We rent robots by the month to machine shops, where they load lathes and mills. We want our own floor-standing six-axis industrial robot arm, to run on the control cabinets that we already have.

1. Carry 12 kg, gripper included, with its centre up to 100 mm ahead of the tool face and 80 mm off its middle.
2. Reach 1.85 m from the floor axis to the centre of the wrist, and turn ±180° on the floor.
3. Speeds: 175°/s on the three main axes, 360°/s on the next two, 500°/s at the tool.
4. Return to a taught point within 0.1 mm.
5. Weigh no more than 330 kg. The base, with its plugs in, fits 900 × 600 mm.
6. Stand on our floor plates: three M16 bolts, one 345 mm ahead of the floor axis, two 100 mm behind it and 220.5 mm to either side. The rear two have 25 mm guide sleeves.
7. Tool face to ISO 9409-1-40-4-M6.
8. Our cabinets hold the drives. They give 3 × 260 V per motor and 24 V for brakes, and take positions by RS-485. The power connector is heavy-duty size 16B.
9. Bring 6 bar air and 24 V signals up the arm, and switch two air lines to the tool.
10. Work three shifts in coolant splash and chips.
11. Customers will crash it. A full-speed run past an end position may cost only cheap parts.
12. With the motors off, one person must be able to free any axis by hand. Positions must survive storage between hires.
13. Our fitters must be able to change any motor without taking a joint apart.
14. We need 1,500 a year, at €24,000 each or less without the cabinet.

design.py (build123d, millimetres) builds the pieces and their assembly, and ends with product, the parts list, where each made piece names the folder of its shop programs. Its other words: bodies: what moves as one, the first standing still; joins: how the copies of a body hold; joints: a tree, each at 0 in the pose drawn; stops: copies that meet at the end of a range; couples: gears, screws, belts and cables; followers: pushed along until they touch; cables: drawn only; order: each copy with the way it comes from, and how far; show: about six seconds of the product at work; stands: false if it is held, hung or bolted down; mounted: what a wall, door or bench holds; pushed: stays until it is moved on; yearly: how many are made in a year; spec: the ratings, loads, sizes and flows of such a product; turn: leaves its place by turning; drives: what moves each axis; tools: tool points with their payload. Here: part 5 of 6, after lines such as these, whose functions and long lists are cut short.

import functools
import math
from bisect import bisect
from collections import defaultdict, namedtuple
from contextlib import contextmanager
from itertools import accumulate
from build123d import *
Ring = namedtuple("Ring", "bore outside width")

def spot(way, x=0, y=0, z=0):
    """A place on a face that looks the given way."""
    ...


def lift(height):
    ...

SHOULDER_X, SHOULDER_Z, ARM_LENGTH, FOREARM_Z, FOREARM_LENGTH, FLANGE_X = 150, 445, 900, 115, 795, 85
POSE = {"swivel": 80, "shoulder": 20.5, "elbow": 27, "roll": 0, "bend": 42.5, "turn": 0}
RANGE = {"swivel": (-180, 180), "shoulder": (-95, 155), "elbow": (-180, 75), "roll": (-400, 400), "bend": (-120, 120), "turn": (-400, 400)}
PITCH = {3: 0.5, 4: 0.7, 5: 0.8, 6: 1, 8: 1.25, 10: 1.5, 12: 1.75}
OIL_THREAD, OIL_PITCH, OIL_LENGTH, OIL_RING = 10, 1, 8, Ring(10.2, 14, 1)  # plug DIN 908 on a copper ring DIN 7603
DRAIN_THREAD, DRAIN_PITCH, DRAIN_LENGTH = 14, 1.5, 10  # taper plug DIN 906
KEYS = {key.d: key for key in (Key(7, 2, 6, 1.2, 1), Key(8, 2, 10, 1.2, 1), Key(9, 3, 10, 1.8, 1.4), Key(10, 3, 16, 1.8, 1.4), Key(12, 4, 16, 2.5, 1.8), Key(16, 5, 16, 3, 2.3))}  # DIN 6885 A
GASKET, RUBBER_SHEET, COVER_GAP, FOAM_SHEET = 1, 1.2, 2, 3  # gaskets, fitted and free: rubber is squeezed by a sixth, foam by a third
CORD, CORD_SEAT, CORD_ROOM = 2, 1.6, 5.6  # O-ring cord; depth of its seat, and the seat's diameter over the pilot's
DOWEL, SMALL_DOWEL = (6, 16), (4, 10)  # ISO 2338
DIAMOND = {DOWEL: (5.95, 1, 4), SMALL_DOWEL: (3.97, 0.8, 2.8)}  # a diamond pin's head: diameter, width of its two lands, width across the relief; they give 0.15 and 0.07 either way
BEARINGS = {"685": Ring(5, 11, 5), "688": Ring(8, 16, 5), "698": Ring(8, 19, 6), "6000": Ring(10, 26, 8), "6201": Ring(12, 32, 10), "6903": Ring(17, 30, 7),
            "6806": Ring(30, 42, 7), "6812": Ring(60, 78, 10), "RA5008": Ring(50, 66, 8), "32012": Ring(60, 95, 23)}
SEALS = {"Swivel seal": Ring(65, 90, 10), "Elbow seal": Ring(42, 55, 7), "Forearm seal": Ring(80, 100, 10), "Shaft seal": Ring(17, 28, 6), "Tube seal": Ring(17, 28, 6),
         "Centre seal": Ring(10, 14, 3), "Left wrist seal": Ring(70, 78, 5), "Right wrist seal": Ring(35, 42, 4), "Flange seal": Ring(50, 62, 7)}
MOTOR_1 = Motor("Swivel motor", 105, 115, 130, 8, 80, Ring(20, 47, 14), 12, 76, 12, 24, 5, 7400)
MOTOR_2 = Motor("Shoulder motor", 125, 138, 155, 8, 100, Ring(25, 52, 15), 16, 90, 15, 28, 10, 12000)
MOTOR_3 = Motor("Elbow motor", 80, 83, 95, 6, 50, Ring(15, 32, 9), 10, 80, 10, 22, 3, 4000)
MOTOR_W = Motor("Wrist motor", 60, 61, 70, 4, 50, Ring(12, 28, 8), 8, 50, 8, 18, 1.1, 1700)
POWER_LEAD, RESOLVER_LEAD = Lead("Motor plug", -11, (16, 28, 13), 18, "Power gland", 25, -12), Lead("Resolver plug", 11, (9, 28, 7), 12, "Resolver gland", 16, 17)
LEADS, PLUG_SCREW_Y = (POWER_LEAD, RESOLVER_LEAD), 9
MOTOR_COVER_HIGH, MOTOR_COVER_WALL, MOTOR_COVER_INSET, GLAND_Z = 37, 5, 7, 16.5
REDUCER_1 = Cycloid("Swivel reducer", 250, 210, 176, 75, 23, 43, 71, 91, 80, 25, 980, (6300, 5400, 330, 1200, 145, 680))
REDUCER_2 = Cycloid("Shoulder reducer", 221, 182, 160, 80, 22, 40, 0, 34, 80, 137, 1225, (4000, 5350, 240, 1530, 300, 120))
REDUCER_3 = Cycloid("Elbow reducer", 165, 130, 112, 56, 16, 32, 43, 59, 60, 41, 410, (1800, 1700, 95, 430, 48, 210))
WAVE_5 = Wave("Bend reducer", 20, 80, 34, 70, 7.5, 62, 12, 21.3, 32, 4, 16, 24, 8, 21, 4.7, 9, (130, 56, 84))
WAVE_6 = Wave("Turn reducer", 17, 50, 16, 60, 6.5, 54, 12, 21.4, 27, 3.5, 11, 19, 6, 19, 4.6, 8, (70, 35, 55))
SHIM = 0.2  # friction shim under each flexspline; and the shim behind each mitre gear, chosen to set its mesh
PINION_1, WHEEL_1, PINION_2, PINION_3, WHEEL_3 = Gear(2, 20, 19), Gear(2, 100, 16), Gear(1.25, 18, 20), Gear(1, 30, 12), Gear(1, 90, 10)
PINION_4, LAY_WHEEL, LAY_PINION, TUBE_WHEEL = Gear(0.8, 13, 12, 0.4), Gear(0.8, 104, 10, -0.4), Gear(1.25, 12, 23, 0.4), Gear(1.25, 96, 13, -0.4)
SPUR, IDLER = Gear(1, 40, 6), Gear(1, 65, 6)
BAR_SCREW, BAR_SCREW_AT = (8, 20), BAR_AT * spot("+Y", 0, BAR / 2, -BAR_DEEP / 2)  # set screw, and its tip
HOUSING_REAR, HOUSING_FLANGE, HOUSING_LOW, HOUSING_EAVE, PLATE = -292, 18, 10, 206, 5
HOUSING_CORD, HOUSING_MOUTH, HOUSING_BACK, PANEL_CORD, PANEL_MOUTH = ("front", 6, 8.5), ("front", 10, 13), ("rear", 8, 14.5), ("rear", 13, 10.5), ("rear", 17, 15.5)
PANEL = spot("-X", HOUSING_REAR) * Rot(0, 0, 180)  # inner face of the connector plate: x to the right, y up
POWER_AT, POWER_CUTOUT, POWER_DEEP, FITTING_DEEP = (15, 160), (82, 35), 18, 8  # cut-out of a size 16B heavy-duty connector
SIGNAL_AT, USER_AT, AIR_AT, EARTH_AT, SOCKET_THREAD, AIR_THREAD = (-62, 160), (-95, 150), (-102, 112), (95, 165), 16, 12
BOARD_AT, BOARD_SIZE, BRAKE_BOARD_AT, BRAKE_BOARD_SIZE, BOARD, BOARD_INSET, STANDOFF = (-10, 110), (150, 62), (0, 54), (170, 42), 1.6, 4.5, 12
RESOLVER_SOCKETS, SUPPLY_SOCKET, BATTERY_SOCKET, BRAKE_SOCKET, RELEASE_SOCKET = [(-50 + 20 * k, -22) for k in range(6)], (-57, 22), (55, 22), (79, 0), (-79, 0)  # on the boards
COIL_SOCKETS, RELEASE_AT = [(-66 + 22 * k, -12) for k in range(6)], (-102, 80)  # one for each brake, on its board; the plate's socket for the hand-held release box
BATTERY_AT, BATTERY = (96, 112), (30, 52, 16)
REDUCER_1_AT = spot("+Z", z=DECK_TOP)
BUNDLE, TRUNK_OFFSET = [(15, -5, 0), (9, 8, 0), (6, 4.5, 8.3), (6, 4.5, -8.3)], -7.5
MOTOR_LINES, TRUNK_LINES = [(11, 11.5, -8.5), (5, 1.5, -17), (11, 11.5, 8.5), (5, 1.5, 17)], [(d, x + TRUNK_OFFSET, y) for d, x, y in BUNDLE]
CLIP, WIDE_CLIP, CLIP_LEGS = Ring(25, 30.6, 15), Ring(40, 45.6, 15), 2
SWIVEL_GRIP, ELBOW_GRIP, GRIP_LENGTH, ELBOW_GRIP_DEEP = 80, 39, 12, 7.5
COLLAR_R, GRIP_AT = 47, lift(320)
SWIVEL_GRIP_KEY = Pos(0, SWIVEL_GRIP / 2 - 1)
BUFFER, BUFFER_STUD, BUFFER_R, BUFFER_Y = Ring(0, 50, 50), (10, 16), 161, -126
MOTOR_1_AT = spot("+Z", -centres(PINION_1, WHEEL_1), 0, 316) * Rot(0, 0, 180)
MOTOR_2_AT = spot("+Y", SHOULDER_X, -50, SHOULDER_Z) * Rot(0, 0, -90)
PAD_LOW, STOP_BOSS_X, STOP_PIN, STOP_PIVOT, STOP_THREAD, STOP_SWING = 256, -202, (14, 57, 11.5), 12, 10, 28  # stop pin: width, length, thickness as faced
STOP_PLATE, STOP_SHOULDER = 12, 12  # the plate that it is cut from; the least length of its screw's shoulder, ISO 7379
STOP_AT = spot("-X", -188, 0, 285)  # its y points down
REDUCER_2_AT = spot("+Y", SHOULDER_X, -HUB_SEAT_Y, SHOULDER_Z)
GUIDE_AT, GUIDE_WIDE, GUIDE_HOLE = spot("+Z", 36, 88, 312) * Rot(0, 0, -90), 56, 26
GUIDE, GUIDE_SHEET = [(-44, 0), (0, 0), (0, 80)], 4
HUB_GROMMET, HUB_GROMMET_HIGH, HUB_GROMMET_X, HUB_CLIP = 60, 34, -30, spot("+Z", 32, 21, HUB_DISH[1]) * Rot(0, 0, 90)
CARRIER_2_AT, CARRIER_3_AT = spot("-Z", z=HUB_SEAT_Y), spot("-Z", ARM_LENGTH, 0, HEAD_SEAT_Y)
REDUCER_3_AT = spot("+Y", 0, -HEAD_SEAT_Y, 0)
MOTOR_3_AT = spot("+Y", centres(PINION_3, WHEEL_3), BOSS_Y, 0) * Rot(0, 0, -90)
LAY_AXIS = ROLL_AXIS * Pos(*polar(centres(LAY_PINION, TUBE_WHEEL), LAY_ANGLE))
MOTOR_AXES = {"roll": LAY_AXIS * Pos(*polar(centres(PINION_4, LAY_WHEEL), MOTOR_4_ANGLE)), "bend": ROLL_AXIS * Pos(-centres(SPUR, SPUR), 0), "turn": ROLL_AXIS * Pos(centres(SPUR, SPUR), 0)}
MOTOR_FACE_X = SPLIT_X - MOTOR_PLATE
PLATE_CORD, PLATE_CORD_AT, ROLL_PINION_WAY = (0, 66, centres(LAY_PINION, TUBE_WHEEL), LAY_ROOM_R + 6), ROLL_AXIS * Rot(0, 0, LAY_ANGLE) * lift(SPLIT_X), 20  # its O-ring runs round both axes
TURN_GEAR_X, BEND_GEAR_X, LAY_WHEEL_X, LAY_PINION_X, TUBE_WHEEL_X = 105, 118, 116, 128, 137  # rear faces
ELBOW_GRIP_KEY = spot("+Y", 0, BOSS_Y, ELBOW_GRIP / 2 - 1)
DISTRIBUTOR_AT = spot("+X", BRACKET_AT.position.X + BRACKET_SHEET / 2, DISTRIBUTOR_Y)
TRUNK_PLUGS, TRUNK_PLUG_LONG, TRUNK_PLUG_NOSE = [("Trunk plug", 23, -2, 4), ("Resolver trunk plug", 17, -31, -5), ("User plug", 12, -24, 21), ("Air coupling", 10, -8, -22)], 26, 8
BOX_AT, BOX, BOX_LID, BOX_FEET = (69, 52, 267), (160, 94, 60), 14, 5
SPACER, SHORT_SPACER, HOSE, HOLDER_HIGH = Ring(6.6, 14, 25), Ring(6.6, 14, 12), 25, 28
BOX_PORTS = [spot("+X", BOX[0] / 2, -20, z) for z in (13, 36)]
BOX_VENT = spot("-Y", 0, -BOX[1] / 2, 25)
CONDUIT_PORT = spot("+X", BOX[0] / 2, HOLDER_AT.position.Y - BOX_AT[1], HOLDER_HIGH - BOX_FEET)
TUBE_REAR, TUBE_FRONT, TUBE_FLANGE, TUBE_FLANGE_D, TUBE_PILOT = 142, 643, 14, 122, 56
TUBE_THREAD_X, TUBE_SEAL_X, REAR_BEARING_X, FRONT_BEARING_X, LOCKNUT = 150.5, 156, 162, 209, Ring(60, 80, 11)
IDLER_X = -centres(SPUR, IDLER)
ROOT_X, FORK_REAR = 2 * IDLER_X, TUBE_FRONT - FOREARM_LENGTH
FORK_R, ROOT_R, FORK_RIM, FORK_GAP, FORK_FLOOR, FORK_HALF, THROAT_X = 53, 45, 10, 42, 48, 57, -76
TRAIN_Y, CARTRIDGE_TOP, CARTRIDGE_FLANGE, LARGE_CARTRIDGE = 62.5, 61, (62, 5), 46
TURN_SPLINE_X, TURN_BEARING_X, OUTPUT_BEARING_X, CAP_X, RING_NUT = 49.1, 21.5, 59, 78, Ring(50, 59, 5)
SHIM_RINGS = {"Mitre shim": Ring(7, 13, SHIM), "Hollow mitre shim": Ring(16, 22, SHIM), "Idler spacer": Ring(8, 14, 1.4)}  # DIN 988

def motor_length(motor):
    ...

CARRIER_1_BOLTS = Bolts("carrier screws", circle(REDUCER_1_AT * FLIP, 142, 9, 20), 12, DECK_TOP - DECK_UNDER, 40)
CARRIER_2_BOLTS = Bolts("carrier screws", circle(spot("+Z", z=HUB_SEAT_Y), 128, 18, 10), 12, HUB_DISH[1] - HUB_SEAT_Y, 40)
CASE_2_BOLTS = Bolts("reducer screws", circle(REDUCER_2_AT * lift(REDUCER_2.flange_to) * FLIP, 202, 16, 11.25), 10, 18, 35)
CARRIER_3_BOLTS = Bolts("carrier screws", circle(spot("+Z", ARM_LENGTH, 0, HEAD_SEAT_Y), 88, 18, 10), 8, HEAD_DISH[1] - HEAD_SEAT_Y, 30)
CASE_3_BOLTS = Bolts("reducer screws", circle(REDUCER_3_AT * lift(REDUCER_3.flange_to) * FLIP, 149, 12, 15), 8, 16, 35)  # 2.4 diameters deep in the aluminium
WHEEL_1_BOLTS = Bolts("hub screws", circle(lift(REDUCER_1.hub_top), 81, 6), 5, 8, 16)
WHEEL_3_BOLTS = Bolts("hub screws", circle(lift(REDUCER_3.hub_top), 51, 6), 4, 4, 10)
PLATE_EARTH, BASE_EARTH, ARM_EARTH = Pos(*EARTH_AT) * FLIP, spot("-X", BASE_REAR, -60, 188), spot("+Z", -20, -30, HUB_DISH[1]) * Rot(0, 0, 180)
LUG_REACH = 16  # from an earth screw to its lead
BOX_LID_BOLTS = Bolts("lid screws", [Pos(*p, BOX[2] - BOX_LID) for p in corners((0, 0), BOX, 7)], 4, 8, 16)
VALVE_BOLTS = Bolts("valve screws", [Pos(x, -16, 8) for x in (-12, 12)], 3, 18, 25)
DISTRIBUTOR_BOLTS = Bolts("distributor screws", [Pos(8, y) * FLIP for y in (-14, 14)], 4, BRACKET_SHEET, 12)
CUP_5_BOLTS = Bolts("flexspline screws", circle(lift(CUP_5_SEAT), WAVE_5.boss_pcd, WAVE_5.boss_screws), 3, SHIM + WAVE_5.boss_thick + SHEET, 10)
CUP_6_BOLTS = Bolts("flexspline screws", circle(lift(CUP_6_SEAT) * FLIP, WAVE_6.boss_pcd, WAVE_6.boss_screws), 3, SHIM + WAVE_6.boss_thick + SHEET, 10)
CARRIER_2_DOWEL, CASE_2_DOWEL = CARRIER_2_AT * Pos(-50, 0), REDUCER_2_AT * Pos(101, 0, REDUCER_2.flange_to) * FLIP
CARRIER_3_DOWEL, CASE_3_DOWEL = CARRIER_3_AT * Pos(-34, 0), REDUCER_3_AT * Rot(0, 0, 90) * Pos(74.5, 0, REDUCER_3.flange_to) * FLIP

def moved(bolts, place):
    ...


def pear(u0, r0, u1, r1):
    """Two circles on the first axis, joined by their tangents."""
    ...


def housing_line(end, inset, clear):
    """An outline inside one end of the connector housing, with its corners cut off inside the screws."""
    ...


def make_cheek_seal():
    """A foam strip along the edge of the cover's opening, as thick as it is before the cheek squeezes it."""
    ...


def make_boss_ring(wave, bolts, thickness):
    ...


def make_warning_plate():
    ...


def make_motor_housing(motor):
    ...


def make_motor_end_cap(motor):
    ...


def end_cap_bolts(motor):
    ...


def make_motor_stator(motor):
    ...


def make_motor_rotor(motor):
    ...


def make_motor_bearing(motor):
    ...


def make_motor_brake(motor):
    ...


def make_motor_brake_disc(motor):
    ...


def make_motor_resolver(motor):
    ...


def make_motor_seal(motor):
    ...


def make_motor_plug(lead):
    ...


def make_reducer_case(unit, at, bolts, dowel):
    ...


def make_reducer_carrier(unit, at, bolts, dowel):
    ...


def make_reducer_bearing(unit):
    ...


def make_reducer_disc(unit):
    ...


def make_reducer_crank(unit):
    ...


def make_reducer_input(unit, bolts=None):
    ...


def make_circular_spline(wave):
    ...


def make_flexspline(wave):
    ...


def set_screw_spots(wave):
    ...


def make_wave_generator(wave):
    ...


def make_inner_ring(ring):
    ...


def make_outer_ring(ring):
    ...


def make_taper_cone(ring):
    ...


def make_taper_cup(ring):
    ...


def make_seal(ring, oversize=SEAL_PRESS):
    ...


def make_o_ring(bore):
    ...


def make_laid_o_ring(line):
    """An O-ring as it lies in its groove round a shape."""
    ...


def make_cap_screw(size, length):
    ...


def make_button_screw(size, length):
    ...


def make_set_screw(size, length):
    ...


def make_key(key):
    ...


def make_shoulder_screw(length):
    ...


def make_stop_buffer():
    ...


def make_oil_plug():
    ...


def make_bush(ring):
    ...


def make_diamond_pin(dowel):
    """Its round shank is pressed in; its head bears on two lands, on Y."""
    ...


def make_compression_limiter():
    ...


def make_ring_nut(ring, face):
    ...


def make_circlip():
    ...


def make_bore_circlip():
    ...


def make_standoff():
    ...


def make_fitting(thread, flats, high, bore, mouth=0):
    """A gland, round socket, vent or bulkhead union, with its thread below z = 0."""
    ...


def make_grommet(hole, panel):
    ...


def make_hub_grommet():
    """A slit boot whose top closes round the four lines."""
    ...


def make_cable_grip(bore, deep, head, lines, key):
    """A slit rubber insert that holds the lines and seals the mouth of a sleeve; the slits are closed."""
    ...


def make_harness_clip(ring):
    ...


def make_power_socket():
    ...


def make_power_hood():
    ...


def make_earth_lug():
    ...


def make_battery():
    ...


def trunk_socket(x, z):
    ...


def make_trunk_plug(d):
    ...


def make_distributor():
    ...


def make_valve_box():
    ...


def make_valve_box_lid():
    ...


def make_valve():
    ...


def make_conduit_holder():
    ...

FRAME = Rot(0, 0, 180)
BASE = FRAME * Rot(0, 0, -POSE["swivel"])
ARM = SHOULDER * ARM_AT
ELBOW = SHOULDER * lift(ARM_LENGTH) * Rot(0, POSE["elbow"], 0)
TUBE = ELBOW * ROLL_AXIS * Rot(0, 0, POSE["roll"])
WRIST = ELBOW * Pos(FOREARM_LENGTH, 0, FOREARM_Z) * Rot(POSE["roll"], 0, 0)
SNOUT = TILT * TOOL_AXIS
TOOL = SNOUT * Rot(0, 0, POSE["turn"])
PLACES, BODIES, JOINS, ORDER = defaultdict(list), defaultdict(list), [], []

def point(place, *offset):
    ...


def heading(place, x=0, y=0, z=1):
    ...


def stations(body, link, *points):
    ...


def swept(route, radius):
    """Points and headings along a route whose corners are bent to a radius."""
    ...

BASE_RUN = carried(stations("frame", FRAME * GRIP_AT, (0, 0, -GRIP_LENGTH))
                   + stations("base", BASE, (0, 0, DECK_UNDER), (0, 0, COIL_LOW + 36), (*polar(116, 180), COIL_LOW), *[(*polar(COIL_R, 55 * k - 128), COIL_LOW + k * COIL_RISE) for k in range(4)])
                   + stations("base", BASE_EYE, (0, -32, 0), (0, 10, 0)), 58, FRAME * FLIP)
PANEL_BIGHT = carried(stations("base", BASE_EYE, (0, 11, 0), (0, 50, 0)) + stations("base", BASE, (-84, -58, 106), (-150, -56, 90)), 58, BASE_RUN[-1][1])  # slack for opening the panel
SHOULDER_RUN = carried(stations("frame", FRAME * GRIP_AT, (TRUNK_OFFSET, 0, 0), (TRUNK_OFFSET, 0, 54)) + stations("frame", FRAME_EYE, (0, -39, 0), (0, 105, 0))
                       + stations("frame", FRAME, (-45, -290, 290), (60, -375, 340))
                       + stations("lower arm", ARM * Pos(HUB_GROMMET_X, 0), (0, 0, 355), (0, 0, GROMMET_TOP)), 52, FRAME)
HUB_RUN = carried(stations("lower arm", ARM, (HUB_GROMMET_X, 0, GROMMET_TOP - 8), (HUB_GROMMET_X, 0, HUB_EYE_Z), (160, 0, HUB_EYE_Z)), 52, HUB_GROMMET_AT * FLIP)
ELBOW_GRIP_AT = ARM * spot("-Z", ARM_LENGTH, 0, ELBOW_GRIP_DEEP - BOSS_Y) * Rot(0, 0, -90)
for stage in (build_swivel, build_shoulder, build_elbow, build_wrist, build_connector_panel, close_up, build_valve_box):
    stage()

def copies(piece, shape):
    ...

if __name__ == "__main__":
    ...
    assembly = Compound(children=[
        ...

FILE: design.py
        *copies("Swivel reducer crank", make_reducer_crank(REDUCER_1)),  # Swivel reducer crank
        *copies("Swivel reducer disc", make_reducer_disc(REDUCER_1)),  # Swivel reducer disc
        *copies("Swivel reducer input", make_reducer_input(REDUCER_1, WHEEL_1_BOLTS)),  # Swivel reducer input
        *copies("Swivel cable grip", make_cable_grip(SWIVEL_GRIP, GRIP_LENGTH, (2 * COLLAR_R, GRIP_LENGTH + 3), MOTOR_LINES + TRUNK_LINES, lift(GRIP_LENGTH) * SWIVEL_GRIP_KEY)),  # Swivel cable grip
        *copies("Stop pin screw", make_shoulder_screw(STOP_SHOULDER)),  # Stop pin screw
        *copies("Swivel motor housing", make_motor_housing(MOTOR_1)),  # Swivel motor housing
        *copies("Swivel motor stator", make_motor_stator(MOTOR_1)),  # Swivel motor stator
        *copies("Swivel motor brake", make_motor_brake(MOTOR_1)),  # Swivel motor brake
        *copies("Swivel motor resolver", make_motor_resolver(MOTOR_1)),  # Swivel motor resolver
        *copies("Swivel motor end cap", make_motor_end_cap(MOTOR_1)),  # Swivel motor end cap
        *copies("Swivel motor bearing", make_motor_bearing(MOTOR_1)),  # Swivel motor bearing
        *copies("Swivel motor seal", make_motor_seal(MOTOR_1)),  # Swivel motor seal
        *copies("Swivel motor rotor", make_motor_rotor(MOTOR_1)),  # Swivel motor rotor
        *copies("Swivel motor brake disc", make_motor_brake_disc(MOTOR_1)),  # Swivel motor brake disc
        *copies("Key 4x16", make_key(KEYS[12])),  # Key 4x16
        *copies("Motor plug", make_motor_plug(POWER_LEAD)),  # Motor plug
        *copies("Resolver plug", make_motor_plug(RESOLVER_LEAD)),  # Resolver plug
        *copies("Power gland", make_fitting(POWER_LEAD.thread, 27, 27, MOTOR_LINES[0][0])),  # Power gland
        *copies("Resolver gland", make_fitting(RESOLVER_LEAD.thread, 19, 25, MOTOR_LINES[1][0])),  # Resolver gland
        *copies("Cable gland", make_fitting(SOCKET_THREAD, 19, 25, 9)),  # Cable gland
        *copies("Guide grommet", make_grommet(GUIDE_HOLE, GUIDE_SHEET)),  # Guide grommet
        *copies("Spacer", make_bush(SPACER)),  # Spacer
        *copies("Harness clip", make_harness_clip(CLIP)),  # Harness clip
        *copies("Base clip", make_harness_clip(WIDE_CLIP)),  # Base clip
        *copies("Short spacer", make_bush(SHORT_SPACER)),  # Short spacer
        *copies("Stop bar screw", make_set_screw(*BAR_SCREW)),  # Stop bar screw
        *copies("Stop buffer", make_stop_buffer()),  # Stop buffer
        *copies("Drain plug", make_set_screw(DRAIN_THREAD, DRAIN_LENGTH)),  # Drain plug
        *copies("Shoulder reducer case", make_reducer_case(REDUCER_2, REDUCER_2_AT, CASE_2_BOLTS, CASE_2_DOWEL)),  # Shoulder reducer case
        *copies("Shoulder reducer bearing", make_reducer_bearing(REDUCER_2)),  # Shoulder reducer bearing
        *copies("Shoulder reducer carrier", make_reducer_carrier(REDUCER_2, CARRIER_2_AT, CARRIER_2_BOLTS, CARRIER_2_DOWEL)),  # Shoulder reducer carrier
        *copies("Shoulder reducer crank", make_reducer_crank(REDUCER_2)),  # Shoulder reducer crank
        *copies("Shoulder reducer disc", make_reducer_disc(REDUCER_2)),  # Shoulder reducer disc
        *copies("Shoulder reducer input", make_reducer_input(REDUCER_2)),  # Shoulder reducer input
        *copies("Shoulder motor housing", make_motor_housing(MOTOR_2)),  # Shoulder motor housing
        *copies("Shoulder motor stator", make_motor_stator(MOTOR_2)),  # Shoulder motor stator
        *copies("Shoulder motor brake", make_motor_brake(MOTOR_2)),  # Shoulder motor brake
        *copies("Shoulder motor resolver", make_motor_resolver(MOTOR_2)),  # Shoulder motor resolver
        *copies("Shoulder motor end cap", make_motor_end_cap(MOTOR_2)),  # Shoulder motor end cap
        *copies("Shoulder motor bearing", make_motor_bearing(MOTOR_2)),  # Shoulder motor bearing
        *copies("Shoulder motor seal", make_motor_seal(MOTOR_2)),  # Shoulder motor seal
        *copies("Shoulder motor rotor", make_motor_rotor(MOTOR_2)),  # Shoulder motor rotor
        *copies("Shoulder motor brake disc", make_motor_brake_disc(MOTOR_2)),  # Shoulder motor brake disc
        *copies("Key 5x16", make_key(KEYS[16])),  # Key 5x16
        *copies("Earth lug", make_earth_lug()),  # Earth lug
        *copies("Bearing 6000 inner ring", make_inner_ring(BEARINGS["6000"])),  # Bearing 6000 inner ring
        *copies("Bearing 6000 outer ring", make_outer_ring(BEARINGS["6000"])),  # Bearing 6000 outer ring
        *copies("Bearing 32012 inner ring", make_taper_cone(BEARINGS["32012"])),  # Bearing 32012 inner ring
        *copies("Bearing 32012 outer ring", make_taper_cup(BEARINGS["32012"])),  # Bearing 32012 outer ring
        *copies("Forearm seal", make_seal(SEALS["Forearm seal"])),  # Forearm seal
        *copies("Locknut", make_ring_nut(LOCKNUT, 70)),  # Locknut
        *copies("Circlip", make_circlip()),  # Circlip
        *copies("Bore circlip", make_bore_circlip()),  # Bore circlip
        *copies("Shaft seal", make_seal(SEALS["Shaft seal"])),  # Shaft seal
        *copies("Bearing 6903 inner ring", make_inner_ring(BEARINGS["6903"])),  # Bearing 6903 inner ring
        *copies("Bearing 6903 outer ring", make_outer_ring(BEARINGS["6903"])),  # Bearing 6903 outer ring
        *copies("Tube seal", make_seal(SEALS["Tube seal"])),  # Tube seal
        *copies("Key 2x6", make_key(KEYS[7])),  # Key 2x6
        *copies("Bearing 688 inner ring", make_inner_ring(BEARINGS["688"])),  # Bearing 688 inner ring
        *copies("Bearing 688 outer ring", make_outer_ring(BEARINGS["688"])),  # Bearing 688 outer ring
        *copies("Centre seal", make_seal(SEALS["Centre seal"])),  # Centre seal
        *copies("Key 3x10", make_key(KEYS[9])),  # Key 3x10
        *copies("Bearing 698 inner ring", make_inner_ring(BEARINGS["698"])),  # Bearing 698 inner ring
        *copies("Bearing 698 outer ring", make_outer_ring(BEARINGS["698"])),  # Bearing 698 outer ring
        *copies("Dowel", make_bush(Ring(0, *DOWEL))),  # Dowel
        *copies("Diamond pin", make_diamond_pin(DOWEL)),  # Diamond pin
        *copies("Small dowel", make_bush(Ring(0, *SMALL_DOWEL))),  # Small dowel
        *copies("Small diamond pin", make_diamond_pin(SMALL_DOWEL)),  # Small diamond pin
        *copies("Mitre shim", make_bush(SHIM_RINGS["Mitre shim"])),  # Mitre shim
        *copies("Hollow mitre shim", make_bush(SHIM_RINGS["Hollow mitre shim"])),  # Hollow mitre shim
        *copies("Idler spacer", make_bush(SHIM_RINGS["Idler spacer"])),  # Idler spacer
        *copies("Wrist motor housing", make_motor_housing(MOTOR_W)),  # Wrist motor housing
        *copies("Wrist motor stator", make_motor_stator(MOTOR_W)),  # Wrist motor stator
        *copies("Wrist motor brake", make_motor_brake(MOTOR_W)),  # Wrist motor brake
        *copies("Wrist motor resolver", make_motor_resolver(MOTOR_W)),  # Wrist motor resolver
        *copies("Wrist motor end cap", make_motor_end_cap(MOTOR_W)),  # Wrist motor end cap
        *copies("Wrist motor bearing", make_motor_bearing(MOTOR_W)),  # Wrist motor bearing
        *copies("Wrist motor seal", make_motor_seal(MOTOR_W)),  # Wrist motor seal
        *copies("Wrist motor rotor", make_motor_rotor(MOTOR_W)),  # Wrist motor rotor
        *copies("Wrist motor brake disc", make_motor_brake_disc(MOTOR_W)),  # Wrist motor brake disc
        *copies("Key 2x10", make_key(KEYS[8])),  # Key 2x10
        *copies("Elbow seal", make_seal(SEALS["Elbow seal"])),  # Elbow seal
        *copies("Elbow reducer case", make_reducer_case(REDUCER_3, REDUCER_3_AT, CASE_3_BOLTS, CASE_3_DOWEL)),  # Elbow reducer case
        *copies("Elbow reducer bearing", make_reducer_bearing(REDUCER_3)),  # Elbow reducer bearing
        *copies("Elbow reducer carrier", make_reducer_carrier(REDUCER_3, CARRIER_3_AT, CARRIER_3_BOLTS, CARRIER_3_DOWEL)),  # Elbow reducer carrier
        *copies("Elbow reducer crank", make_reducer_crank(REDUCER_3)),  # Elbow reducer crank
        *copies("Elbow reducer disc", make_reducer_disc(REDUCER_3)),  # Elbow reducer disc
        *copies("Elbow reducer input", make_reducer_input(REDUCER_3, WHEEL_3_BOLTS)),  # Elbow reducer input
        *copies("Elbow motor housing", make_motor_housing(MOTOR_3)),  # Elbow motor housing
        *copies("Elbow motor stator", make_motor_stator(MOTOR_3)),  # Elbow motor stator
        *copies("Elbow motor brake", make_motor_brake(MOTOR_3)),  # Elbow motor brake
        *copies("Elbow motor resolver", make_motor_resolver(MOTOR_3)),  # Elbow motor resolver
        *copies("Elbow motor end cap", make_motor_end_cap(MOTOR_3)),  # Elbow motor end cap
        *copies("Elbow motor bearing", make_motor_bearing(MOTOR_3)),  # Elbow motor bearing
        *copies("Elbow motor seal", make_motor_seal(MOTOR_3)),  # Elbow motor seal
        *copies("Elbow motor rotor", make_motor_rotor(MOTOR_3)),  # Elbow motor rotor
        *copies("Elbow motor brake disc", make_motor_brake_disc(MOTOR_3)),  # Elbow motor brake disc
        *copies("Key 3x16", make_key(KEYS[10])),  # Key 3x16
        *copies("Elbow cable grip", make_cable_grip(ELBOW_GRIP, ELBOW_GRIP_DEEP, (ELBOW_GRIP, GRIP_LENGTH), BUNDLE, ELBOW_GRIP_AT.inverse() * ELBOW * ELBOW_GRIP_KEY)),  # Elbow cable grip
        *copies("Bearing 6812 inner ring", make_inner_ring(BEARINGS["6812"])),  # Bearing 6812 inner ring
        *copies("Bearing 6812 outer ring", make_outer_ring(BEARINGS["6812"])),  # Bearing 6812 outer ring
        *copies("Bearing 6806 inner ring", make_inner_ring(BEARINGS["6806"])),  # Bearing 6806 inner ring
        *copies("Bearing 6806 outer ring", make_outer_ring(BEARINGS["6806"])),  # Bearing 6806 outer ring
        *copies("Left wrist seal", make_seal(SEALS["Left wrist seal"])),  # Left wrist seal
        *copies("Right wrist seal", make_seal(SEALS["Right wrist seal"])),  # Right wrist seal
        *copies("Bearing 6201 inner ring", make_inner_ring(BEARINGS["6201"])),  # Bearing 6201 inner ring
        *copies("Bearing 6201 outer ring", make_outer_ring(BEARINGS["6201"])),  # Bearing 6201 outer ring
        *copies("Turn reducer wave generator", make_wave_generator(WAVE_6)),  # Turn reducer wave generator
        *copies("Set screw", make_set_screw(3, 5)),  # Set screw
        *copies("Turn reducer circular spline", make_circular_spline(WAVE_6)),  # Turn reducer circular spline
        *copies("Bearing RA5008 inner ring", make_inner_ring(BEARINGS["RA5008"])),  # Bearing RA5008 inner ring
        *copies("Bearing RA5008 outer ring", make_outer_ring(BEARINGS["RA5008"])),  # Bearing RA5008 outer ring
        *copies("Ring nut", make_ring_nut(RING_NUT, 55)),  # Ring nut
        *copies("Bearing 685 inner ring", make_inner_ring(BEARINGS["685"])),  # Bearing 685 inner ring
        *copies("Bearing 685 outer ring", make_outer_ring(BEARINGS["685"])),  # Bearing 685 outer ring
        *copies("Turn friction shim", make_boss_ring(WAVE_6, CUP_6_BOLTS, SHIM)),  # Turn friction shim
        *copies("Turn reducer flexspline", make_flexspline(WAVE_6)),  # Turn reducer flexspline
        *copies("Flange seal", make_seal(SEALS["Flange seal"])),  # Flange seal
        *copies("Bend friction shim", make_boss_ring(WAVE_5, CUP_5_BOLTS, SHIM)),  # Bend friction shim
        *copies("Bend reducer flexspline", make_flexspline(WAVE_5)),  # Bend reducer flexspline
        *copies("Bend reducer circular spline", make_circular_spline(WAVE_5)),  # Bend reducer circular spline
        *copies("Bend reducer wave generator", make_wave_generator(WAVE_5)),  # Bend reducer wave generator
        *copies("Sealing ring", make_bush(OIL_RING)),  # Sealing ring
        *copies("Oil plug", make_oil_plug()),  # Oil plug
        *copies("Power socket", make_power_socket()),  # Power socket
        *copies("Power hood", make_power_hood()),  # Power hood
        *copies("Signal socket", make_fitting(SOCKET_THREAD, 19, 18, 4)),  # Signal socket
        *copies("Air inlet", make_fitting(AIR_THREAD, 14, 16, 4)),  # Air inlet
        *copies("Release socket", make_fitting(SOCKET_THREAD, 19, 18, 4)),  # Release socket
        *copies("Warning plate", make_warning_plate()),  # Warning plate
        *copies("Battery", make_battery()),  # Battery
        *copies("Standoff", make_standoff()),  # Standoff
        *copies("Distributor", make_distributor()),  # Distributor
        *copies("Trunk plug", make_trunk_plug(TRUNK_PLUGS[0][1])),  # Trunk plug
        *copies("Resolver trunk plug", make_trunk_plug(TRUNK_PLUGS[1][1])),  # Resolver trunk plug
        *copies("User plug", make_trunk_plug(TRUNK_PLUGS[2][1])),  # User plug
        *copies("Air coupling", make_trunk_plug(TRUNK_PLUGS[3][1])),  # Air coupling
        *copies("Cheek seal", make_cheek_seal()),  # Cheek seal
        *copies("Compression limiter", make_compression_limiter()),  # Compression limiter
        *copies("Hub grommet", make_hub_grommet()),  # Hub grommet
        *copies("Valve box", make_valve_box()),  # Valve box
        *copies("Valve", make_valve()),  # Valve
        *copies("Conduit gland", make_fitting(HOSE, 34, 30, 19, HOSE)),  # Conduit gland
        *copies("Exhaust vent", make_fitting(AIR_THREAD, 14, 12, 6)),  # Exhaust vent
        *copies("Valve box lid", make_valve_box_lid()),  # Valve box lid
        *copies("Conduit holder", make_conduit_holder()),  # Conduit holder
        *copies("O ring 210", make_o_ring(210)),  # O ring 210
        *copies("O ring 69", make_o_ring(69)),  # O ring 69
        *copies("O ring 100", make_o_ring(100)),  # O ring 100
        *copies("O ring 41", make_o_ring(41)),  # O ring 41
        *copies("Motor plate O ring", make_laid_o_ring(pear(*PLATE_CORD))),  # Motor plate O ring
        *copies("Housing O ring", make_laid_o_ring(housing_line(*HOUSING_CORD))),  # Housing O ring
        *copies("Panel O ring", make_laid_o_ring(housing_line(*PANEL_CORD))),  # Panel O ring
        *copies("Cap screw M5x16", make_cap_screw(5, 16)),  # Cap screw M5x16
        *copies("Cap screw M10x35", make_cap_screw(10, 35)),  # Cap screw M10x35
        *copies("Cap screw M12x40", make_cap_screw(12, 40)),  # Cap screw M12x40
        *copies("Cap screw M5x12", make_cap_screw(5, 12)),  # Cap screw M5x12
        *copies("Cap screw M5x20", make_cap_screw(5, 20)),  # Cap screw M5x20
        *copies("Cap screw M3x18", make_cap_screw(3, 18)),  # Cap screw M3x18
        *copies("O ring 80", make_o_ring(80)),  # O ring 80
        *copies("Cap screw M8x20", make_cap_screw(8, 20)),  # Cap screw M8x20
        *copies("Cap screw M3x16", make_cap_screw(3, 16)),  # Cap screw M3x16
        *copies("Cap screw M4x35", make_cap_screw(4, 35)),  # Cap screw M4x35
        *copies("Cap screw M6x12", make_cap_screw(6, 12)),  # Cap screw M6x12
        *copies("Cap screw M6x35", make_cap_screw(6, 35)),  # Cap screw M6x35
        *copies("O ring 182", make_o_ring(182)),  # O ring 182
        *copies("Cap screw M5x6", make_cap_screw(5, 6)),  # Cap screw M5x6
        *copies("Cap screw M6x25", make_cap_screw(6, 25)),  # Cap screw M6x25
        *copies("O ring 50", make_o_ring(50)),  # O ring 50
        *copies("Cap screw M4x16", make_cap_screw(4, 16)),  # Cap screw M4x16
        *copies("O ring 130", make_o_ring(130)),  # O ring 130
        *copies("Cap screw M4x10", make_cap_screw(4, 10)),  # Cap screw M4x10
        *copies("Cap screw M8x25", make_cap_screw(8, 25)),  # Cap screw M8x25
        *copies("Cap screw M6x18", make_cap_screw(6, 18)),  # Cap screw M6x18
        *copies("Cap screw M8x30", make_cap_screw(8, 30)),  # Cap screw M8x30
        *copies("Cap screw M8x35", make_cap_screw(8, 35)),  # Cap screw M8x35
        *copies("Cap screw M4x12", make_cap_screw(4, 12)),  # Cap screw M4x12
        *copies("Cap screw M3x12", make_cap_screw(3, 12)),  # Cap screw M3x12
        *copies("Cap screw M3x10", make_cap_screw(3, 10)),  # Cap screw M3x10
        *copies("Cap screw M4x8", make_cap_screw(4, 8)),  # Cap screw M4x8
        *copies("Button screw M5x10", make_button_screw(5, 10)),  # Button screw M5x10
        *copies("Cap screw M4x5", make_cap_screw(4, 5)),  # Cap screw M4x5
        *copies("Cap screw M3x6", make_cap_screw(3, 6)),  # Cap screw M3x6
        *copies("Cap screw M8x100", make_cap_screw(8, 100)),  # Cap screw M8x100
        *copies("Button screw M5x16", make_button_screw(5, 16)),  # Button screw M5x16
        *copies("Cap screw M6x16", make_cap_screw(6, 16)),  # Cap screw M6x16
        *copies("Button screw M6x40", make_button_screw(6, 40)),  # Button screw M6x40
        *copies("Cap screw M3x25", make_cap_screw(3, 25)),  # Cap screw M3x25
    ])


# Pieces
WHITE, GEAR_STEEL, RUBBER = "#e4e4e0 paint", "case-hardening steel 16MnCr5", "black rubber"
MADE = {
    ("cast iron", WHITE): ["Base"],
    ("ductile iron", WHITE): ["Frame", "Lower arm", "Forearm tube"],
    ("aluminium A356", WHITE): ["Elbow housing", "Fork", "Wrist cover"],
    ("aluminium A380", WHITE): ["Swivel motor cover", "Shoulder motor cover"],
    ("aluminium A356", "black paint"): ["Connector housing"],
    ("aluminium A356", "aluminium"): ["Motor plate"],
    ("cast steel", WHITE): ["Tilting body"],
    ("PC-ABS", "#ecece8 plastic"): ["Elbow cover"],
    (GEAR_STEEL, "steel"): ["Swivel centre gear", "Elbow centre gear", "Swivel pinion", "Shoulder pinion", "Elbow pinion", "Roll pinion", "Bend pinion", "Turn pinion", "Lay shaft", "Lay wheel", "Tube wheel",
                            "Backlash wheel", "Hollow shaft gear", "Centre shaft gear", "Turn cross gear", "Bend cross gear", "Idler gear", "Bend input gear", "Small mitre gear", "Large mitre gear", "Hollow mitre gear"],
    ("alloy steel 42CrMo4", "steel"): ["Hollow shaft", "Turn input shaft", "Idler pin", "Tool flange"],
    ("hardened shaft steel", "steel"): ["Centre shaft"],
    ("spring steel", "steel"): ["Wheel spring", "Left preload shim", "Right preload shim"],
    ("alloy steel 42CrMo4", "blackened steel"): ["Stop post", "Elbow stop post", "Stop bar"],
    ("steel C45", "steel"): ["Shaft carrier", "Small cartridge", "Large cartridge", "Bend hub"],
    ("steel C45", "blackened steel"): ["Bearing cap", "Swivel sleeve", "Elbow sleeve"],
    ("wear steel 450 HB", "zinc steel"): ["Stop pin"],
    ("structural steel S355", "steel"): ["Bend clamp ring", "Turn clamp ring"],
    ("phosphor bronze", "bronze"): ["Steady bush"],
    ("TPU", "#d8d8d0 plastic"): ["Damper", "Elbow damper"],
    ("rubber NBR", RUBBER): ["Oval plug", "Base gasket", "Hub gasket", "Head gasket", "Swivel motor gasket", "Shoulder motor gasket"],
    ("foam", RUBBER): ["Cover gasket"],
    ("steel DC01", WHITE): ["Base cover", "Hub cover", "Head cover"],
    ("mild steel S235", WHITE): ["Cable guide"],
    ("mild steel S235", "black paint"): ["Connector plate"],
    ("mild steel S235", "grey paint"): ["Valve plate"],
    ("galvanised steel DX51D", "zinc steel"): ["Battery strap", "Distributor bracket"],
    ("FR4", "green plastic"): ["Measurement board", "Brake release board"],
}
PIECES = {name: {"folder": name.lower().replace(" ", "_"), "material": material, "finish": finish} for (material, finish), names in MADE.items() for name in names}


def buy(piece, name, material=None, finish=None, grams=None, *threads):
    entry = {"bought": name, "material": material, "finish": finish, "grams": grams, "threads": list(threads)}
    PIECES[piece] = {key: value for key, value in entry.items() if value}


def thread(d, pitch, length, male=True, at=Pos()):
    return {"male": male, "d": d, "pitch": pitch, "from": point(at), "to": point(at, 0, 0, -length)}


def nuts(*joints):
    return [thread(b.size, PITCH[b.size], b.length - b.grip + 1.5, False, s) for b in joints for s in b.spots]


for motor in (MOTOR_1, MOTOR_2, MOTOR_3, MOTOR_W):
    unit = f"AC servo motor {motor.width} mm, {motor.torque} N m, 260 V, with 24 V holding brake, resolver and keyed socket shaft"
    for part, material, finish, share in (("housing", "aluminium", WHITE, 0.16), ("stator", "silicon steel and copper", "copper", 0.38), ("rotor", "steel with magnets", "steel", 0.21),
                                          ("bearing", "bearing steel", "steel", 0.012), ("brake", "steel and copper", "zinc steel", 0.1), ("brake disc", "steel with linings", "blackened steel", 0.015),
                                          ("resolver", "silicon steel and copper", "copper", 0.025), ("end cap", "aluminium", WHITE, 0.085), ("seal", "rubber FKM", RUBBER, 0.001)):
        buy(f"{motor.name} {part}", unit, material, finish, round(share * motor.grams), *(nuts(*end_cap_bolts(motor)) if part == "end cap" else []))
for reducer, output, hub in ((REDUCER_1, moved(CARRIER_1_BOLTS, REDUCER_1_AT.inverse()), [WHEEL_1_BOLTS]), (REDUCER_2, moved(CARRIER_2_BOLTS, CARRIER_2_AT.inverse()), []),
                             (REDUCER_3, moved(CARRIER_3_BOLTS, CARRIER_3_AT.inverse()), [WHEEL_3_BOLTS])):
    unit = f"{'hollow ' * bool(reducer.bore)}cycloidal reducer {reducer.flange} mm, {reducer.ratio} to 1, {reducer.torque} N m, with main bearings and oil seal"
    for part, grams in zip(("case", "carrier", "bearing", "disc", "crank", "input"), reducer.grams):
        buy(f"{reducer.name} {part}", unit, "hardened alloy steel", "blackened steel" if part == "case" else "steel", grams, *nuts(*{"carrier": [output], "input": hub}.get(part, [])))
for wave in (WAVE_5, WAVE_6):
    for part, grams in zip(("circular spline", "flexspline", "wave generator"), wave.grams):
        buy(f"{wave.name} {part}", f"strain wave reducer, cup set size {wave.size}, {wave.ratio} to 1, {wave.torque} N m", "hardened alloy steel", "steel", grams,
            *([thread(3, PITCH[3], 5, False, s) for s in set_screw_spots(wave)] if part == "wave generator" else []))
    buy(wave.name.replace("reducer", "friction shim"), f"diamond-coated friction shim for a cup set size {wave.size}", "spring steel", "nickel", round(wave.boss ** 2 / 1250, 1))
for key in KEYS.values():
    buy(f"Key {key.width}x{key.length}", f"parallel key DIN6885 A {key.width} x {key.width} x {key.length}, steel C45", "steel C45", "steel", round(key.width ** 2 * key.length / 135, 1))
SPECIAL_BEARINGS = {"6806": ("thin section bearing 30 x 42 x 7, radial, 2.9 kN", 26), "6812": ("thin section bearing 60 x 78 x 10, radial, 11.4 kN", 105),
                    "RA5008": ("crossed roller bearing RA5008, 50 x 66 x 8, 5.1 kN", 80), "32012": ("taper roller bearing 32012, 60 x 95 x 23", 590)}
for size in BEARINGS:
    for ring, share in (("inner", 0.4), ("outer", 0.6)):
        if size in SPECIAL_BEARINGS:
            buy(f"Bearing {size} {ring} ring", SPECIAL_BEARINGS[size][0], "bearing steel", "steel", round(share * SPECIAL_BEARINGS[size][1]))
        else:
            buy(f"Bearing {size} {ring} ring", f"BEARING {size}")
for piece, ring in SEALS.items():
    buy(piece, "rotary shaft seal {} x {} x {}, FKM".format(*ring), "rubber FKM", RUBBER, round((ring.outside ** 2 - ring.bore ** 2) * ring.width / 700))
for piece in PLACES:
    kind, _, size = piece.rpartition(" ")
    if kind in ("Cap screw", "Button screw", "O ring"):
        buy(piece, {"Cap screw": f"ISO4762 {size}", "Button screw": f"ISO7380 {size}", "O ring": f"ORING {size}x{CORD}"}[kind])
for piece, line, rubber in (("Motor plate O ring", pear(*PLATE_CORD), "FKM"), ("Housing O ring", housing_line(*HOUSING_CORD), "NBR"), ("Panel O ring", housing_line(*PANEL_CORD), "NBR")):
    length = line.outer_wire().length
    buy(piece, f"O-ring of {CORD} mm cord, {rubber} 70, {round(length)} round, laid in its groove", f"rubber {rubber}", RUBBER, round(length / 200))
buy("Set screw", "ISO4026 M3x5")
buy("Dowel", "ISO2338 {}x{}".format(*DOWEL))
buy("Small dowel", "ISO2338 {}x{}".format(*SMALL_DOWEL))
for name, size, grams in (("Diamond pin", DOWEL, 3), ("Small diamond pin", SMALL_DOWEL, 0.8)):
    buy(name, "diamond locating pin {} n6 x {}, head {}, hardened".format(*size, DIAMOND[size][0]), "hardened steel", "steel", grams)
buy("Stop bar screw", "ISO4026 M{}x{}".format(*BAR_SCREW))
for piece, ring in SHIM_RINGS.items():
    buy(piece, "shim ring DIN 988 {} x {} x {}".format(*ring), "steel", "steel", round((ring.outside ** 2 - ring.bore ** 2) * ring.width / 162, 1))
for lead in LEADS:
    buy(lead.gland, f"split cable gland M{lead.thread}, for leads with plugs", "PA6", "light grey plastic", lead.thread - 8, thread(lead.thread, 1.5, FITTING_DEEP))
buy("Drain plug", "taper screw plug DIN 906 M14x1.5, hexagon socket 7", "steel", "zinc steel", 9, thread(DRAIN_THREAD, DRAIN_PITCH, DRAIN_LENGTH))
buy("Cable gland", f"GLAND M{SOCKET_THREAD}", finish="light grey plastic")
buy("Stop pin screw", "shoulder screw ISO 7379 12 x 12, M10", "alloy steel", "zinc steel", 36, thread(10, 1.5, 16))
buy("Stop buffer", f"stop buffer {BUFFER.outside} x {BUFFER.width}, solid polyurethane 95 Shore A, on a steel plate with an M{BUFFER_STUD[0]} stud", "TPU", "#d8d8d0 plastic", 165,
    thread(BUFFER_STUD[0], PITCH[BUFFER_STUD[0]], BUFFER_STUD[1]))
buy("Oil plug", "screw plug DIN908 M10x1, steel, hexagon socket 5", "steel", "zinc steel", 7, thread(OIL_THREAD, OIL_PITCH, OIL_LENGTH))
buy("Sealing ring", "flat sealing ring DIN 7603 10 x 14 x 1, copper, for M10", "copper", "copper", 0.6)
buy("Locknut", "self-locking bearing nut M60x2", "steel", "steel", 160, thread(LOCKNUT.bore, 2, -LOCKNUT.width, False))
buy("Circlip", "shaft circlip DIN 471 60 x 2, groove 57 x 2.15", "spring steel", "blackened steel", 13)
buy("Bore circlip", "bore circlip DIN 472 19 x 1, groove 20 x 1.1", "spring steel", "blackened steel", 0.8)
buy("Ring nut", "slim precision ring nut M50x1 with locking patch", "steel", "blackened steel", 25, thread(RING_NUT.bore, 1, -RING_NUT.width, False))
buy("Standoff", "hexagon spacer M3 x 12, male and female", "brass", "nickel", 2, thread(3, PITCH[3], PLATE), thread(3, PITCH[3], 7, False, lift(STANDOFF)))
buy("Spacer", "steel distance sleeve 6.6 x 14 x 25", "steel", "zinc steel", 23)
buy("Short spacer", "steel distance sleeve 6.6 x 14 x 12", "steel", "zinc steel", 11)
buy("Compression limiter", "headed steel compression limiter 6.2 x 8.4 x 6", "steel", "zinc steel", 2)
buy("Motor plug", "keyed angled servo plug, 6 poles and earth, 30 A", "PBT", "black plastic", 12)
buy("Resolver plug", "keyed angled signal plug, 6 poles and screen, 30 V 1 A", "PBT", "grey plastic", 4)
for (piece, d, _, _), (name, grams) in zip(TRUNK_PLUGS, [("keyed round plug, 21 poles, 300 V 12 A", 55), ("keyed round plug, 26 poles, screened, 30 V 1 A", 30),
                                                         ("keyed round plug, 12 poles, 30 V 2 A", 16), ("push-in air fitting for 6 mm tube, 10 bar", 12)]):
    buy(piece, f"{name}, M{d} x 1", "brass", "nickel", grams, thread(d, 1, TRUNK_PLUG_NOSE))
buy("Power socket", "modular heavy-duty connector size 16B, 500 V, 6 poles of 40 A, 16 of 16 A and earth, with hood", "aluminium", "grey paint", 260)
buy("Power hood", PIECES["Power socket"]["bought"], "aluminium", "grey paint", 340)
buy("Signal socket", "round panel socket M16, 12 poles, 60 V 3 A", "brass", "nickel", 35, thread(SOCKET_THREAD, 1.5, FITTING_DEEP))
buy("Air inlet", "push-in bulkhead union M12 for 6 mm tube, 10 bar", "brass", "nickel", 22, thread(AIR_THREAD, 1.5, FITTING_DEEP))
buy("Exhaust vent", "exhaust silencer M12", "brass", "nickel", 14, thread(AIR_THREAD, 1.5, FITTING_DEEP))
buy("Conduit gland", "conduit gland M25", "PA6", "black plastic", 25, thread(HOSE, 1.5, FITTING_DEEP))
buy("Conduit holder", "conduit holder for 25 mm", "PA6", "black plastic", 28)
buy("Harness clip", f"cushioned harness clamp for a {CLIP.bore} mm bundle, M6", "steel", "zinc steel", 18)
buy("Base clip", f"cushioned harness clamp for a {WIDE_CLIP.bore} mm bundle, M6", "steel", "zinc steel", 26)
buy("Swivel cable grip", f"slit sealing and strain-relief insert {SWIVEL_GRIP} mm, 8 holes, IP65", "rubber NBR", RUBBER, 65)
buy("Elbow cable grip", f"slit sealing and strain-relief insert {ELBOW_GRIP} mm, 4 holes, IP65", "rubber NBR", RUBBER, 14)
buy("Cheek seal", "self-adhesive sponge rubber strip 3 x 3, cut to length", "foam", RUBBER, 2)
buy("Release socket", "round panel socket M16, 14 poles, 60 V 3 A, with sealing cap", "brass", "nickel", 38, thread(SOCKET_THREAD, 1.5, FITTING_DEEP))
buy("Warning plate", "self-adhesive engraved plate 40 x 18 x 0.8: arm falls, hang it from a hoist before this motor comes off", "PBT", "yellow plastic", 0.8)
buy("Guide grommet", f"slit open grommet for a {GUIDE_HOLE} mm hole", "rubber NBR", RUBBER, 4)
buy("Hub grommet", f"slit sealing boot for a {HUB_GROMMET} mm hole, 4 cables, IP65", "rubber NBR", RUBBER, 35)
buy("Earth lug", "earth ring terminal M5, 4 mm2", "copper", "tin", 2)
buy("Battery", "lithium backup battery pack 7.2 V 2.6 Ah, primary, with fuse, lead and plug", "cells in a sleeve", "blue plastic", 42)
buy("Distributor", "junction block, 300 V 12 A, with three keyed round sockets, an air socket, 8 bar, and wired-in leads", "PBT", "dark grey plastic", 190, *nuts(DISTRIBUTOR_BOLTS),
    *[thread(d, 1, TRUNK_PLUG_NOSE + 2, False, DISTRIBUTOR_AT.inverse() * trunk_socket(x, z)) for _, d, x, z in TRUNK_PLUGS])
buy("Valve box", "enclosure 160 x 94 x 60, IP65, lower part", "ABS", "#e4e0dc plastic", 150, *nuts(BOX_LID_BOLTS), *[thread(3, PITCH[3], 8, False, s) for s in VALVE_BOLTS.spots],
    *[thread(SOCKET_THREAD, 1.5, 4, False, s) for s in BOX_PORTS], thread(HOSE, 1.5, 4, False, CONDUIT_PORT), thread(AIR_THREAD, 1.5, 3, False, BOX_VENT))
buy("Valve box lid", "enclosure 160 x 94 x 60, IP65, lid with seal", "ABS", "#e4e0dc plastic", 70)
buy("Valve", "5/2 solenoid air valve 24 V 2 W, 8 bar", "aluminium", "aluminium", 120)

# Joints. The ranges are those that the controller allows. The stop pin lands on the stop bar just past the swivel's, and the dampers 2.5 degrees past the shoulder's
# and 1 and 10 degrees past the elbow's; the wrist's three axes have no stop of their own
JOINTS, COUPLES = [], []
ACROSS = spot("+Y")
for name, on, moves, place in (("swivel", "base", "frame", FRAME * REDUCER_1_AT * lift(30)), ("shoulder", "frame", "lower arm", FRAME * REDUCER_2_AT * lift(30)),
                               ("elbow", "lower arm", "elbow", ELBOW * REDUCER_3_AT * lift(25)), ("roll", "elbow", "forearm", TUBE * lift(FRONT_BEARING_X)),
                               ("bend", "forearm", "tilt", WRIST * ACROSS), ("turn", "tilt", "flange", TOOL * lift(OUTPUT_BEARING_X))):
    JOINTS.append({"name": name, "type": "hinge", "on": on, "moves": moves, "at": point(place), "axis": heading(place), "range": [end - POSE[name] for end in RANGE[name]]})
JOINTS.append({"name": "stop pin", "type": "hinge", "on": "frame", "moves": "stop pin", "at": point(FRAME * STOP_AT), "axis": heading(FRAME * STOP_AT), "range": [-STOP_SWING, STOP_SWING]})


def shaft(body, on, place, drive, ratio, own, other, **more):
    JOINTS.append({"name": body, "type": "hinge", "on": on, "moves": body, "at": point(place), "axis": heading(place)})
    COUPLES.append({"follows": body, "drive": drive, "ratio": ratio, "between": [own, other], **more})


shaft("swivel gear", "frame", FRAME * REDUCER_1_AT * lift(REDUCER_1.hub_top), "swivel", -REDUCER_1.ratio, "Swivel reducer input-1", "Swivel reducer carrier-1", unit=True)
shaft("swivel rotor", "frame", FRAME * MOTOR_1_AT, "swivel gear", -WHEEL_1.teeth / PINION_1.teeth, "Swivel pinion-1", "Swivel centre gear-1")
shaft("shoulder rotor", "frame", FRAME * MOTOR_2_AT, "shoulder", REDUCER_2.ratio, "Shoulder reducer input-1", "Shoulder reducer carrier-1", unit=True)
shaft("elbow gear", "elbow", ELBOW * REDUCER_3_AT * lift(REDUCER_3.hub_top), "elbow", -REDUCER_3.ratio, "Elbow reducer input-1", "Elbow reducer carrier-1", unit=True)
shaft("elbow rotor", "elbow", ELBOW * MOTOR_3_AT, "elbow gear", -WHEEL_3.teeth / PINION_3.teeth, "Elbow pinion-1", "Elbow centre gear-1")
shaft("lay shaft", "elbow", ELBOW * LAY_AXIS * lift(LAY_PINION_X), "roll", -TUBE_WHEEL.teeth / LAY_PINION.teeth, "Lay shaft-1", "Tube wheel-1")
shaft("roll rotor", "elbow", ELBOW * MOTOR_AXES["roll"] * lift(MOTOR_FACE_X), "lay shaft", -LAY_WHEEL.teeth / PINION_4.teeth, "Roll pinion-1", "Lay wheel-1")
# The wrist is a differential: the bend and turn rotors also follow the roll, and the turn transfer also follows the bend.
shaft("bend input", "forearm", WRIST * spot("+Y", 0, TRAIN_Y), "bend", -WAVE_5.ratio, "Bend reducer wave generator-1", "Bend reducer flexspline-1", unit=True)
shaft("bend idler", "forearm", WRIST * spot("+Y", IDLER_X, TRAIN_Y), "bend input", -SPUR.teeth / IDLER.teeth, "Idler gear-1", "Bend input gear-1")
shaft("bend cross", "forearm", WRIST * spot("+Y", ROOT_X, FORK_FLOOR), "bend idler", -IDLER.teeth / SPUR.teeth, "Bend cross gear-1", "Idler gear-1")
shaft("hollow shaft", "forearm", TUBE * lift(TUBE_FRONT), "bend cross", 1, "Hollow mitre gear-1", "Large mitre gear-1")
shaft("bend rotor", "elbow", ELBOW * MOTOR_AXES["bend"] * lift(MOTOR_FACE_X), "hollow shaft", -1, "Bend pinion-1", "Hollow shaft gear-1")
shaft("turn input", "tilt", SNOUT * lift(TURN_BEARING_X), "turn", -WAVE_6.ratio, "Turn reducer wave generator-1", "Turn reducer flexspline-1", unit=True)
shaft("turn transfer", "forearm", WRIST * spot("+Y", 0, -FORK_FLOOR), "turn input", 1, "Small mitre gear-3", "Small mitre gear-2")
shaft("turn idler", "forearm", WRIST * spot("+Y", IDLER_X, -TRAIN_Y), "turn transfer", -SPUR.teeth / IDLER.teeth, "Idler gear-2", "Turn cross gear-1")
shaft("turn cross", "forearm", WRIST * spot("+Y", ROOT_X, -FORK_FLOOR), "turn idler", -IDLER.teeth / SPUR.teeth, "Turn cross gear-2", "Idler gear-2")
shaft("centre shaft", "forearm", TUBE * lift(TUBE_FRONT), "turn cross", -1, "Small mitre gear-1", "Small mitre gear-4")
shaft("turn rotor", "elbow", ELBOW * MOTOR_AXES["turn"] * lift(MOTOR_FACE_X), "centre shaft", -1, "Turn pinion-1", "Centre shaft gear-1")

# Cables
CABLES, BEND = [], 3.1  # radius of a bend, in diameters


def lay(d, through, finish=RUBBER):
    CABLES.append({"d": d, "finish": finish, "through": [[body, [round(v, 2) for v in at], [round(v, 4) for v in way]] for body, at, way in through]})


def cable(d, route, finish=RUBBER):
    lay(d, swept(route, BEND * d), finish)


def strand(run, x, y):
    """One line of a bundle."""
    return [(body, (place * Pos(x, y)).position, Vector(heading(place))) for body, place in run]


def from_panel(d, x, y, u, v, w, straight, onward):
    """A line from the connector panel through the base's window, along the bight and round the slack turn up to the frame's grip."""
    fan = stations("base", PANEL_FACE, (u, v, w), (u, v, w - straight)) + stations("base", PANEL_BIGHT[-1][1], (x, -y, onward), (x, -y, 0))
    return swept(fan, BEND * d)[:-1] + [(body, at, -way) for body, at, way in strand(BASE_RUN + PANEL_BIGHT, x, -y)[::-1]]


PANEL_FACE, BOX_FLOOR = BASE * PANEL, ELBOW * Pos(*BOX_AT)
BOARD_TOP, POWER_BACK, SOCKET_BACK = -STANDOFF - BOARD, PLATE - POWER_DEEP, PLATE - FITTING_DEEP
SUPPLY_END, BATTERY_END, *RESOLVER_ENDS = [(BOARD_AT[0] + x, BOARD_AT[1] - y) for x, y in (SUPPLY_SOCKET, BATTERY_SOCKET, *RESOLVER_SOCKETS)]
RESOLVER_FORK = ((RESOLVER_ENDS[2][0] + RESOLVER_ENDS[5][0]) / 2, RESOLVER_ENDS[2][1], BOARD_TOP - 32)
POWER_ENDS = [(POWER_AT[0] + u, POWER_AT[1]) for u in (-30, -10, 15, 15, 15, 15)]  # where each motor's cable leaves the power socket
BRAKE_END, RELEASE_END = [(BRAKE_BOARD_AT[0] + x, BRAKE_BOARD_AT[1] + y) for x, y in (BRAKE_SOCKET, RELEASE_SOCKET)]
TRUNK_FANS, MOTOR_FANS = [(48, 74), (32, 56), (70, 36), (60, 70)], [(66, 52), (30, 32), (68, 40), (48, 10)]  # how far each line runs straight from the panel, and from the bight

# The four lines to the elbow: motor power, resolvers, user signals and air
for (d, x, y), start, fan, (_, _, *socket), finish in zip(BUNDLE, [(*POWER_ENDS[2], POWER_BACK), RESOLVER_FORK, (*USER_AT, SOCKET_BACK), (*AIR_AT, SOCKET_BACK)], TRUNK_FANS, TRUNK_PLUGS, [RUBBER] * 3 + ["blue plastic"]):
    along, side, _ = point(ARM.inverse() * ELBOW_GRIP_AT, x, y)
    level = 185 + along - ARM_LENGTH
    arm = (stations("lower arm", HUB_RUN[-1][1], (x, y, 1), (x, y, 10)) + stations("lower arm", ARM, (740, side, level), (along, side, level))
           + stations("elbow", ELBOW_GRIP_AT, (x, y, 0), (x, y, GRIP_LENGTH + 10)) + stations("elbow", ELBOW * trunk_socket(*socket), (0, 0, TRUNK_PLUG_LONG + 10), (0, 0, TRUNK_PLUG_LONG)))
    lay(d, from_panel(d, x + TRUNK_OFFSET, y, *start, *fan) + strand(SHOULDER_RUN + HUB_RUN, x, y) + swept(arm, BEND * d), finish)

# Power and resolver cables of motors 1 and 2
for (d, x, y), fan, (motor, at, lead, start, rise, way, out) in zip(MOTOR_LINES, MOTOR_FANS, [
        (MOTOR_1, MOTOR_1_AT, POWER_LEAD, (*POWER_ENDS[0], POWER_BACK), 400, [(-92, 112, 455)], 74),
        (MOTOR_1, MOTOR_1_AT, RESOLVER_LEAD, (*RESOLVER_ENDS[0], BOARD_TOP), 392, [(-104, 108, 455)], 66),
        (MOTOR_2, MOTOR_2_AT, POWER_LEAD, (*POWER_ENDS[1], POWER_BACK), 370, [(39, 58, 370), (39, 106, 370), (8, 150, 366)], 66),
        (MOTOR_2, MOTOR_2_AT, RESOLVER_LEAD, (*RESOLVER_ENDS[1], BOARD_TOP), 370, [(30, 64, 370), (30, 101, 370), (-2, 140, 380)], 76)]):
    wall, high = -motor.width / 2, GASKET + GLAND_Z
    route = stations("frame", FRAME * GRIP_AT, (x, y, 0)) + stations("frame", FRAME, (x, y, rise), *way) + stations(
        "frame", FRAME * at * lift(motor_length(motor)), (lead.gland_x, wall - out, high), (lead.gland_x, wall + 16, high), (lead.x, -lead.size[1] / 2, lead.size[2] / 2 + 0.5))
    lay(d, from_panel(d, x, y, *start, *fan) + swept(route, BEND * d))

# Inside the connector housing: board supply and data, brake lines, resolver leads and battery
cable(5, stations("base", PANEL_FACE, (*SIGNAL_AT, SOCKET_BACK), (*SIGNAL_AT, -48), (*SUPPLY_END, -48), (*SUPPLY_END, BOARD_TOP)))
cable(6, stations("base", PANEL_FACE, (50, 150, POWER_BACK), (50, 150, -60), (*BRAKE_END, -60), (*BRAKE_END, BOARD_TOP)))
cable(5, stations("base", PANEL_FACE, (*RELEASE_AT, SOCKET_BACK), (*RELEASE_AT, -38), (*RELEASE_END, -38), (*RELEASE_END, BOARD_TOP)))
for (u, v), joins in zip(COIL_SOCKETS, POWER_ENDS):
    output = BRAKE_BOARD_AT[0] + u, BRAKE_BOARD_AT[1] + v
    cable(3, stations("base", PANEL_FACE, (*output, BOARD_TOP), (*output, -34), (*joins, -34), (*joins, POWER_BACK)))
for end in RESOLVER_ENDS[2:]:
    cable(4, stations("base", PANEL_FACE, (*end, BOARD_TOP), (*end, BOARD_TOP - 12), RESOLVER_FORK))
for side, finish in ((-1.25, "red plastic"), (1.25, "black plastic")):
    pole, pin = (BATTERY_AT[0] - 10 + 3 * side, BATTERY_AT[1] - 16), (BATTERY_END[0] + side, BATTERY_END[1])
    cable(2, stations("base", PANEL_FACE, (*pole, -BATTERY[2]), (*pole, side - 42), (*pin, side - 42), (*pin, BOARD_TOP)), finish)

# Earth: from the power socket to the plate and on to the base, and from the trunk to the lower arm. The motors' earth cores bond the frame and the elbow.
# The lead to the base hangs in a loop that lets the panel 240 mm out, further than the harness's 130: the earth screws are tightened, and the battery changed, with the panel open.
LUG, EARTH_LOOP = ((-LUG_REACH, 0, 1), (-LUG_REACH, 0, 28)), [(108, 140, -30), (108, 62, -30), (108, 62, -66), (108, 150, -66)]
cable(3, stations("base", PANEL_FACE * PLATE_EARTH, LUG[0], (-LUG_REACH, 0, 36)) + stations("base", PANEL_FACE, (51, 171, -36), (51, 171, POWER_BACK)), "green plastic")
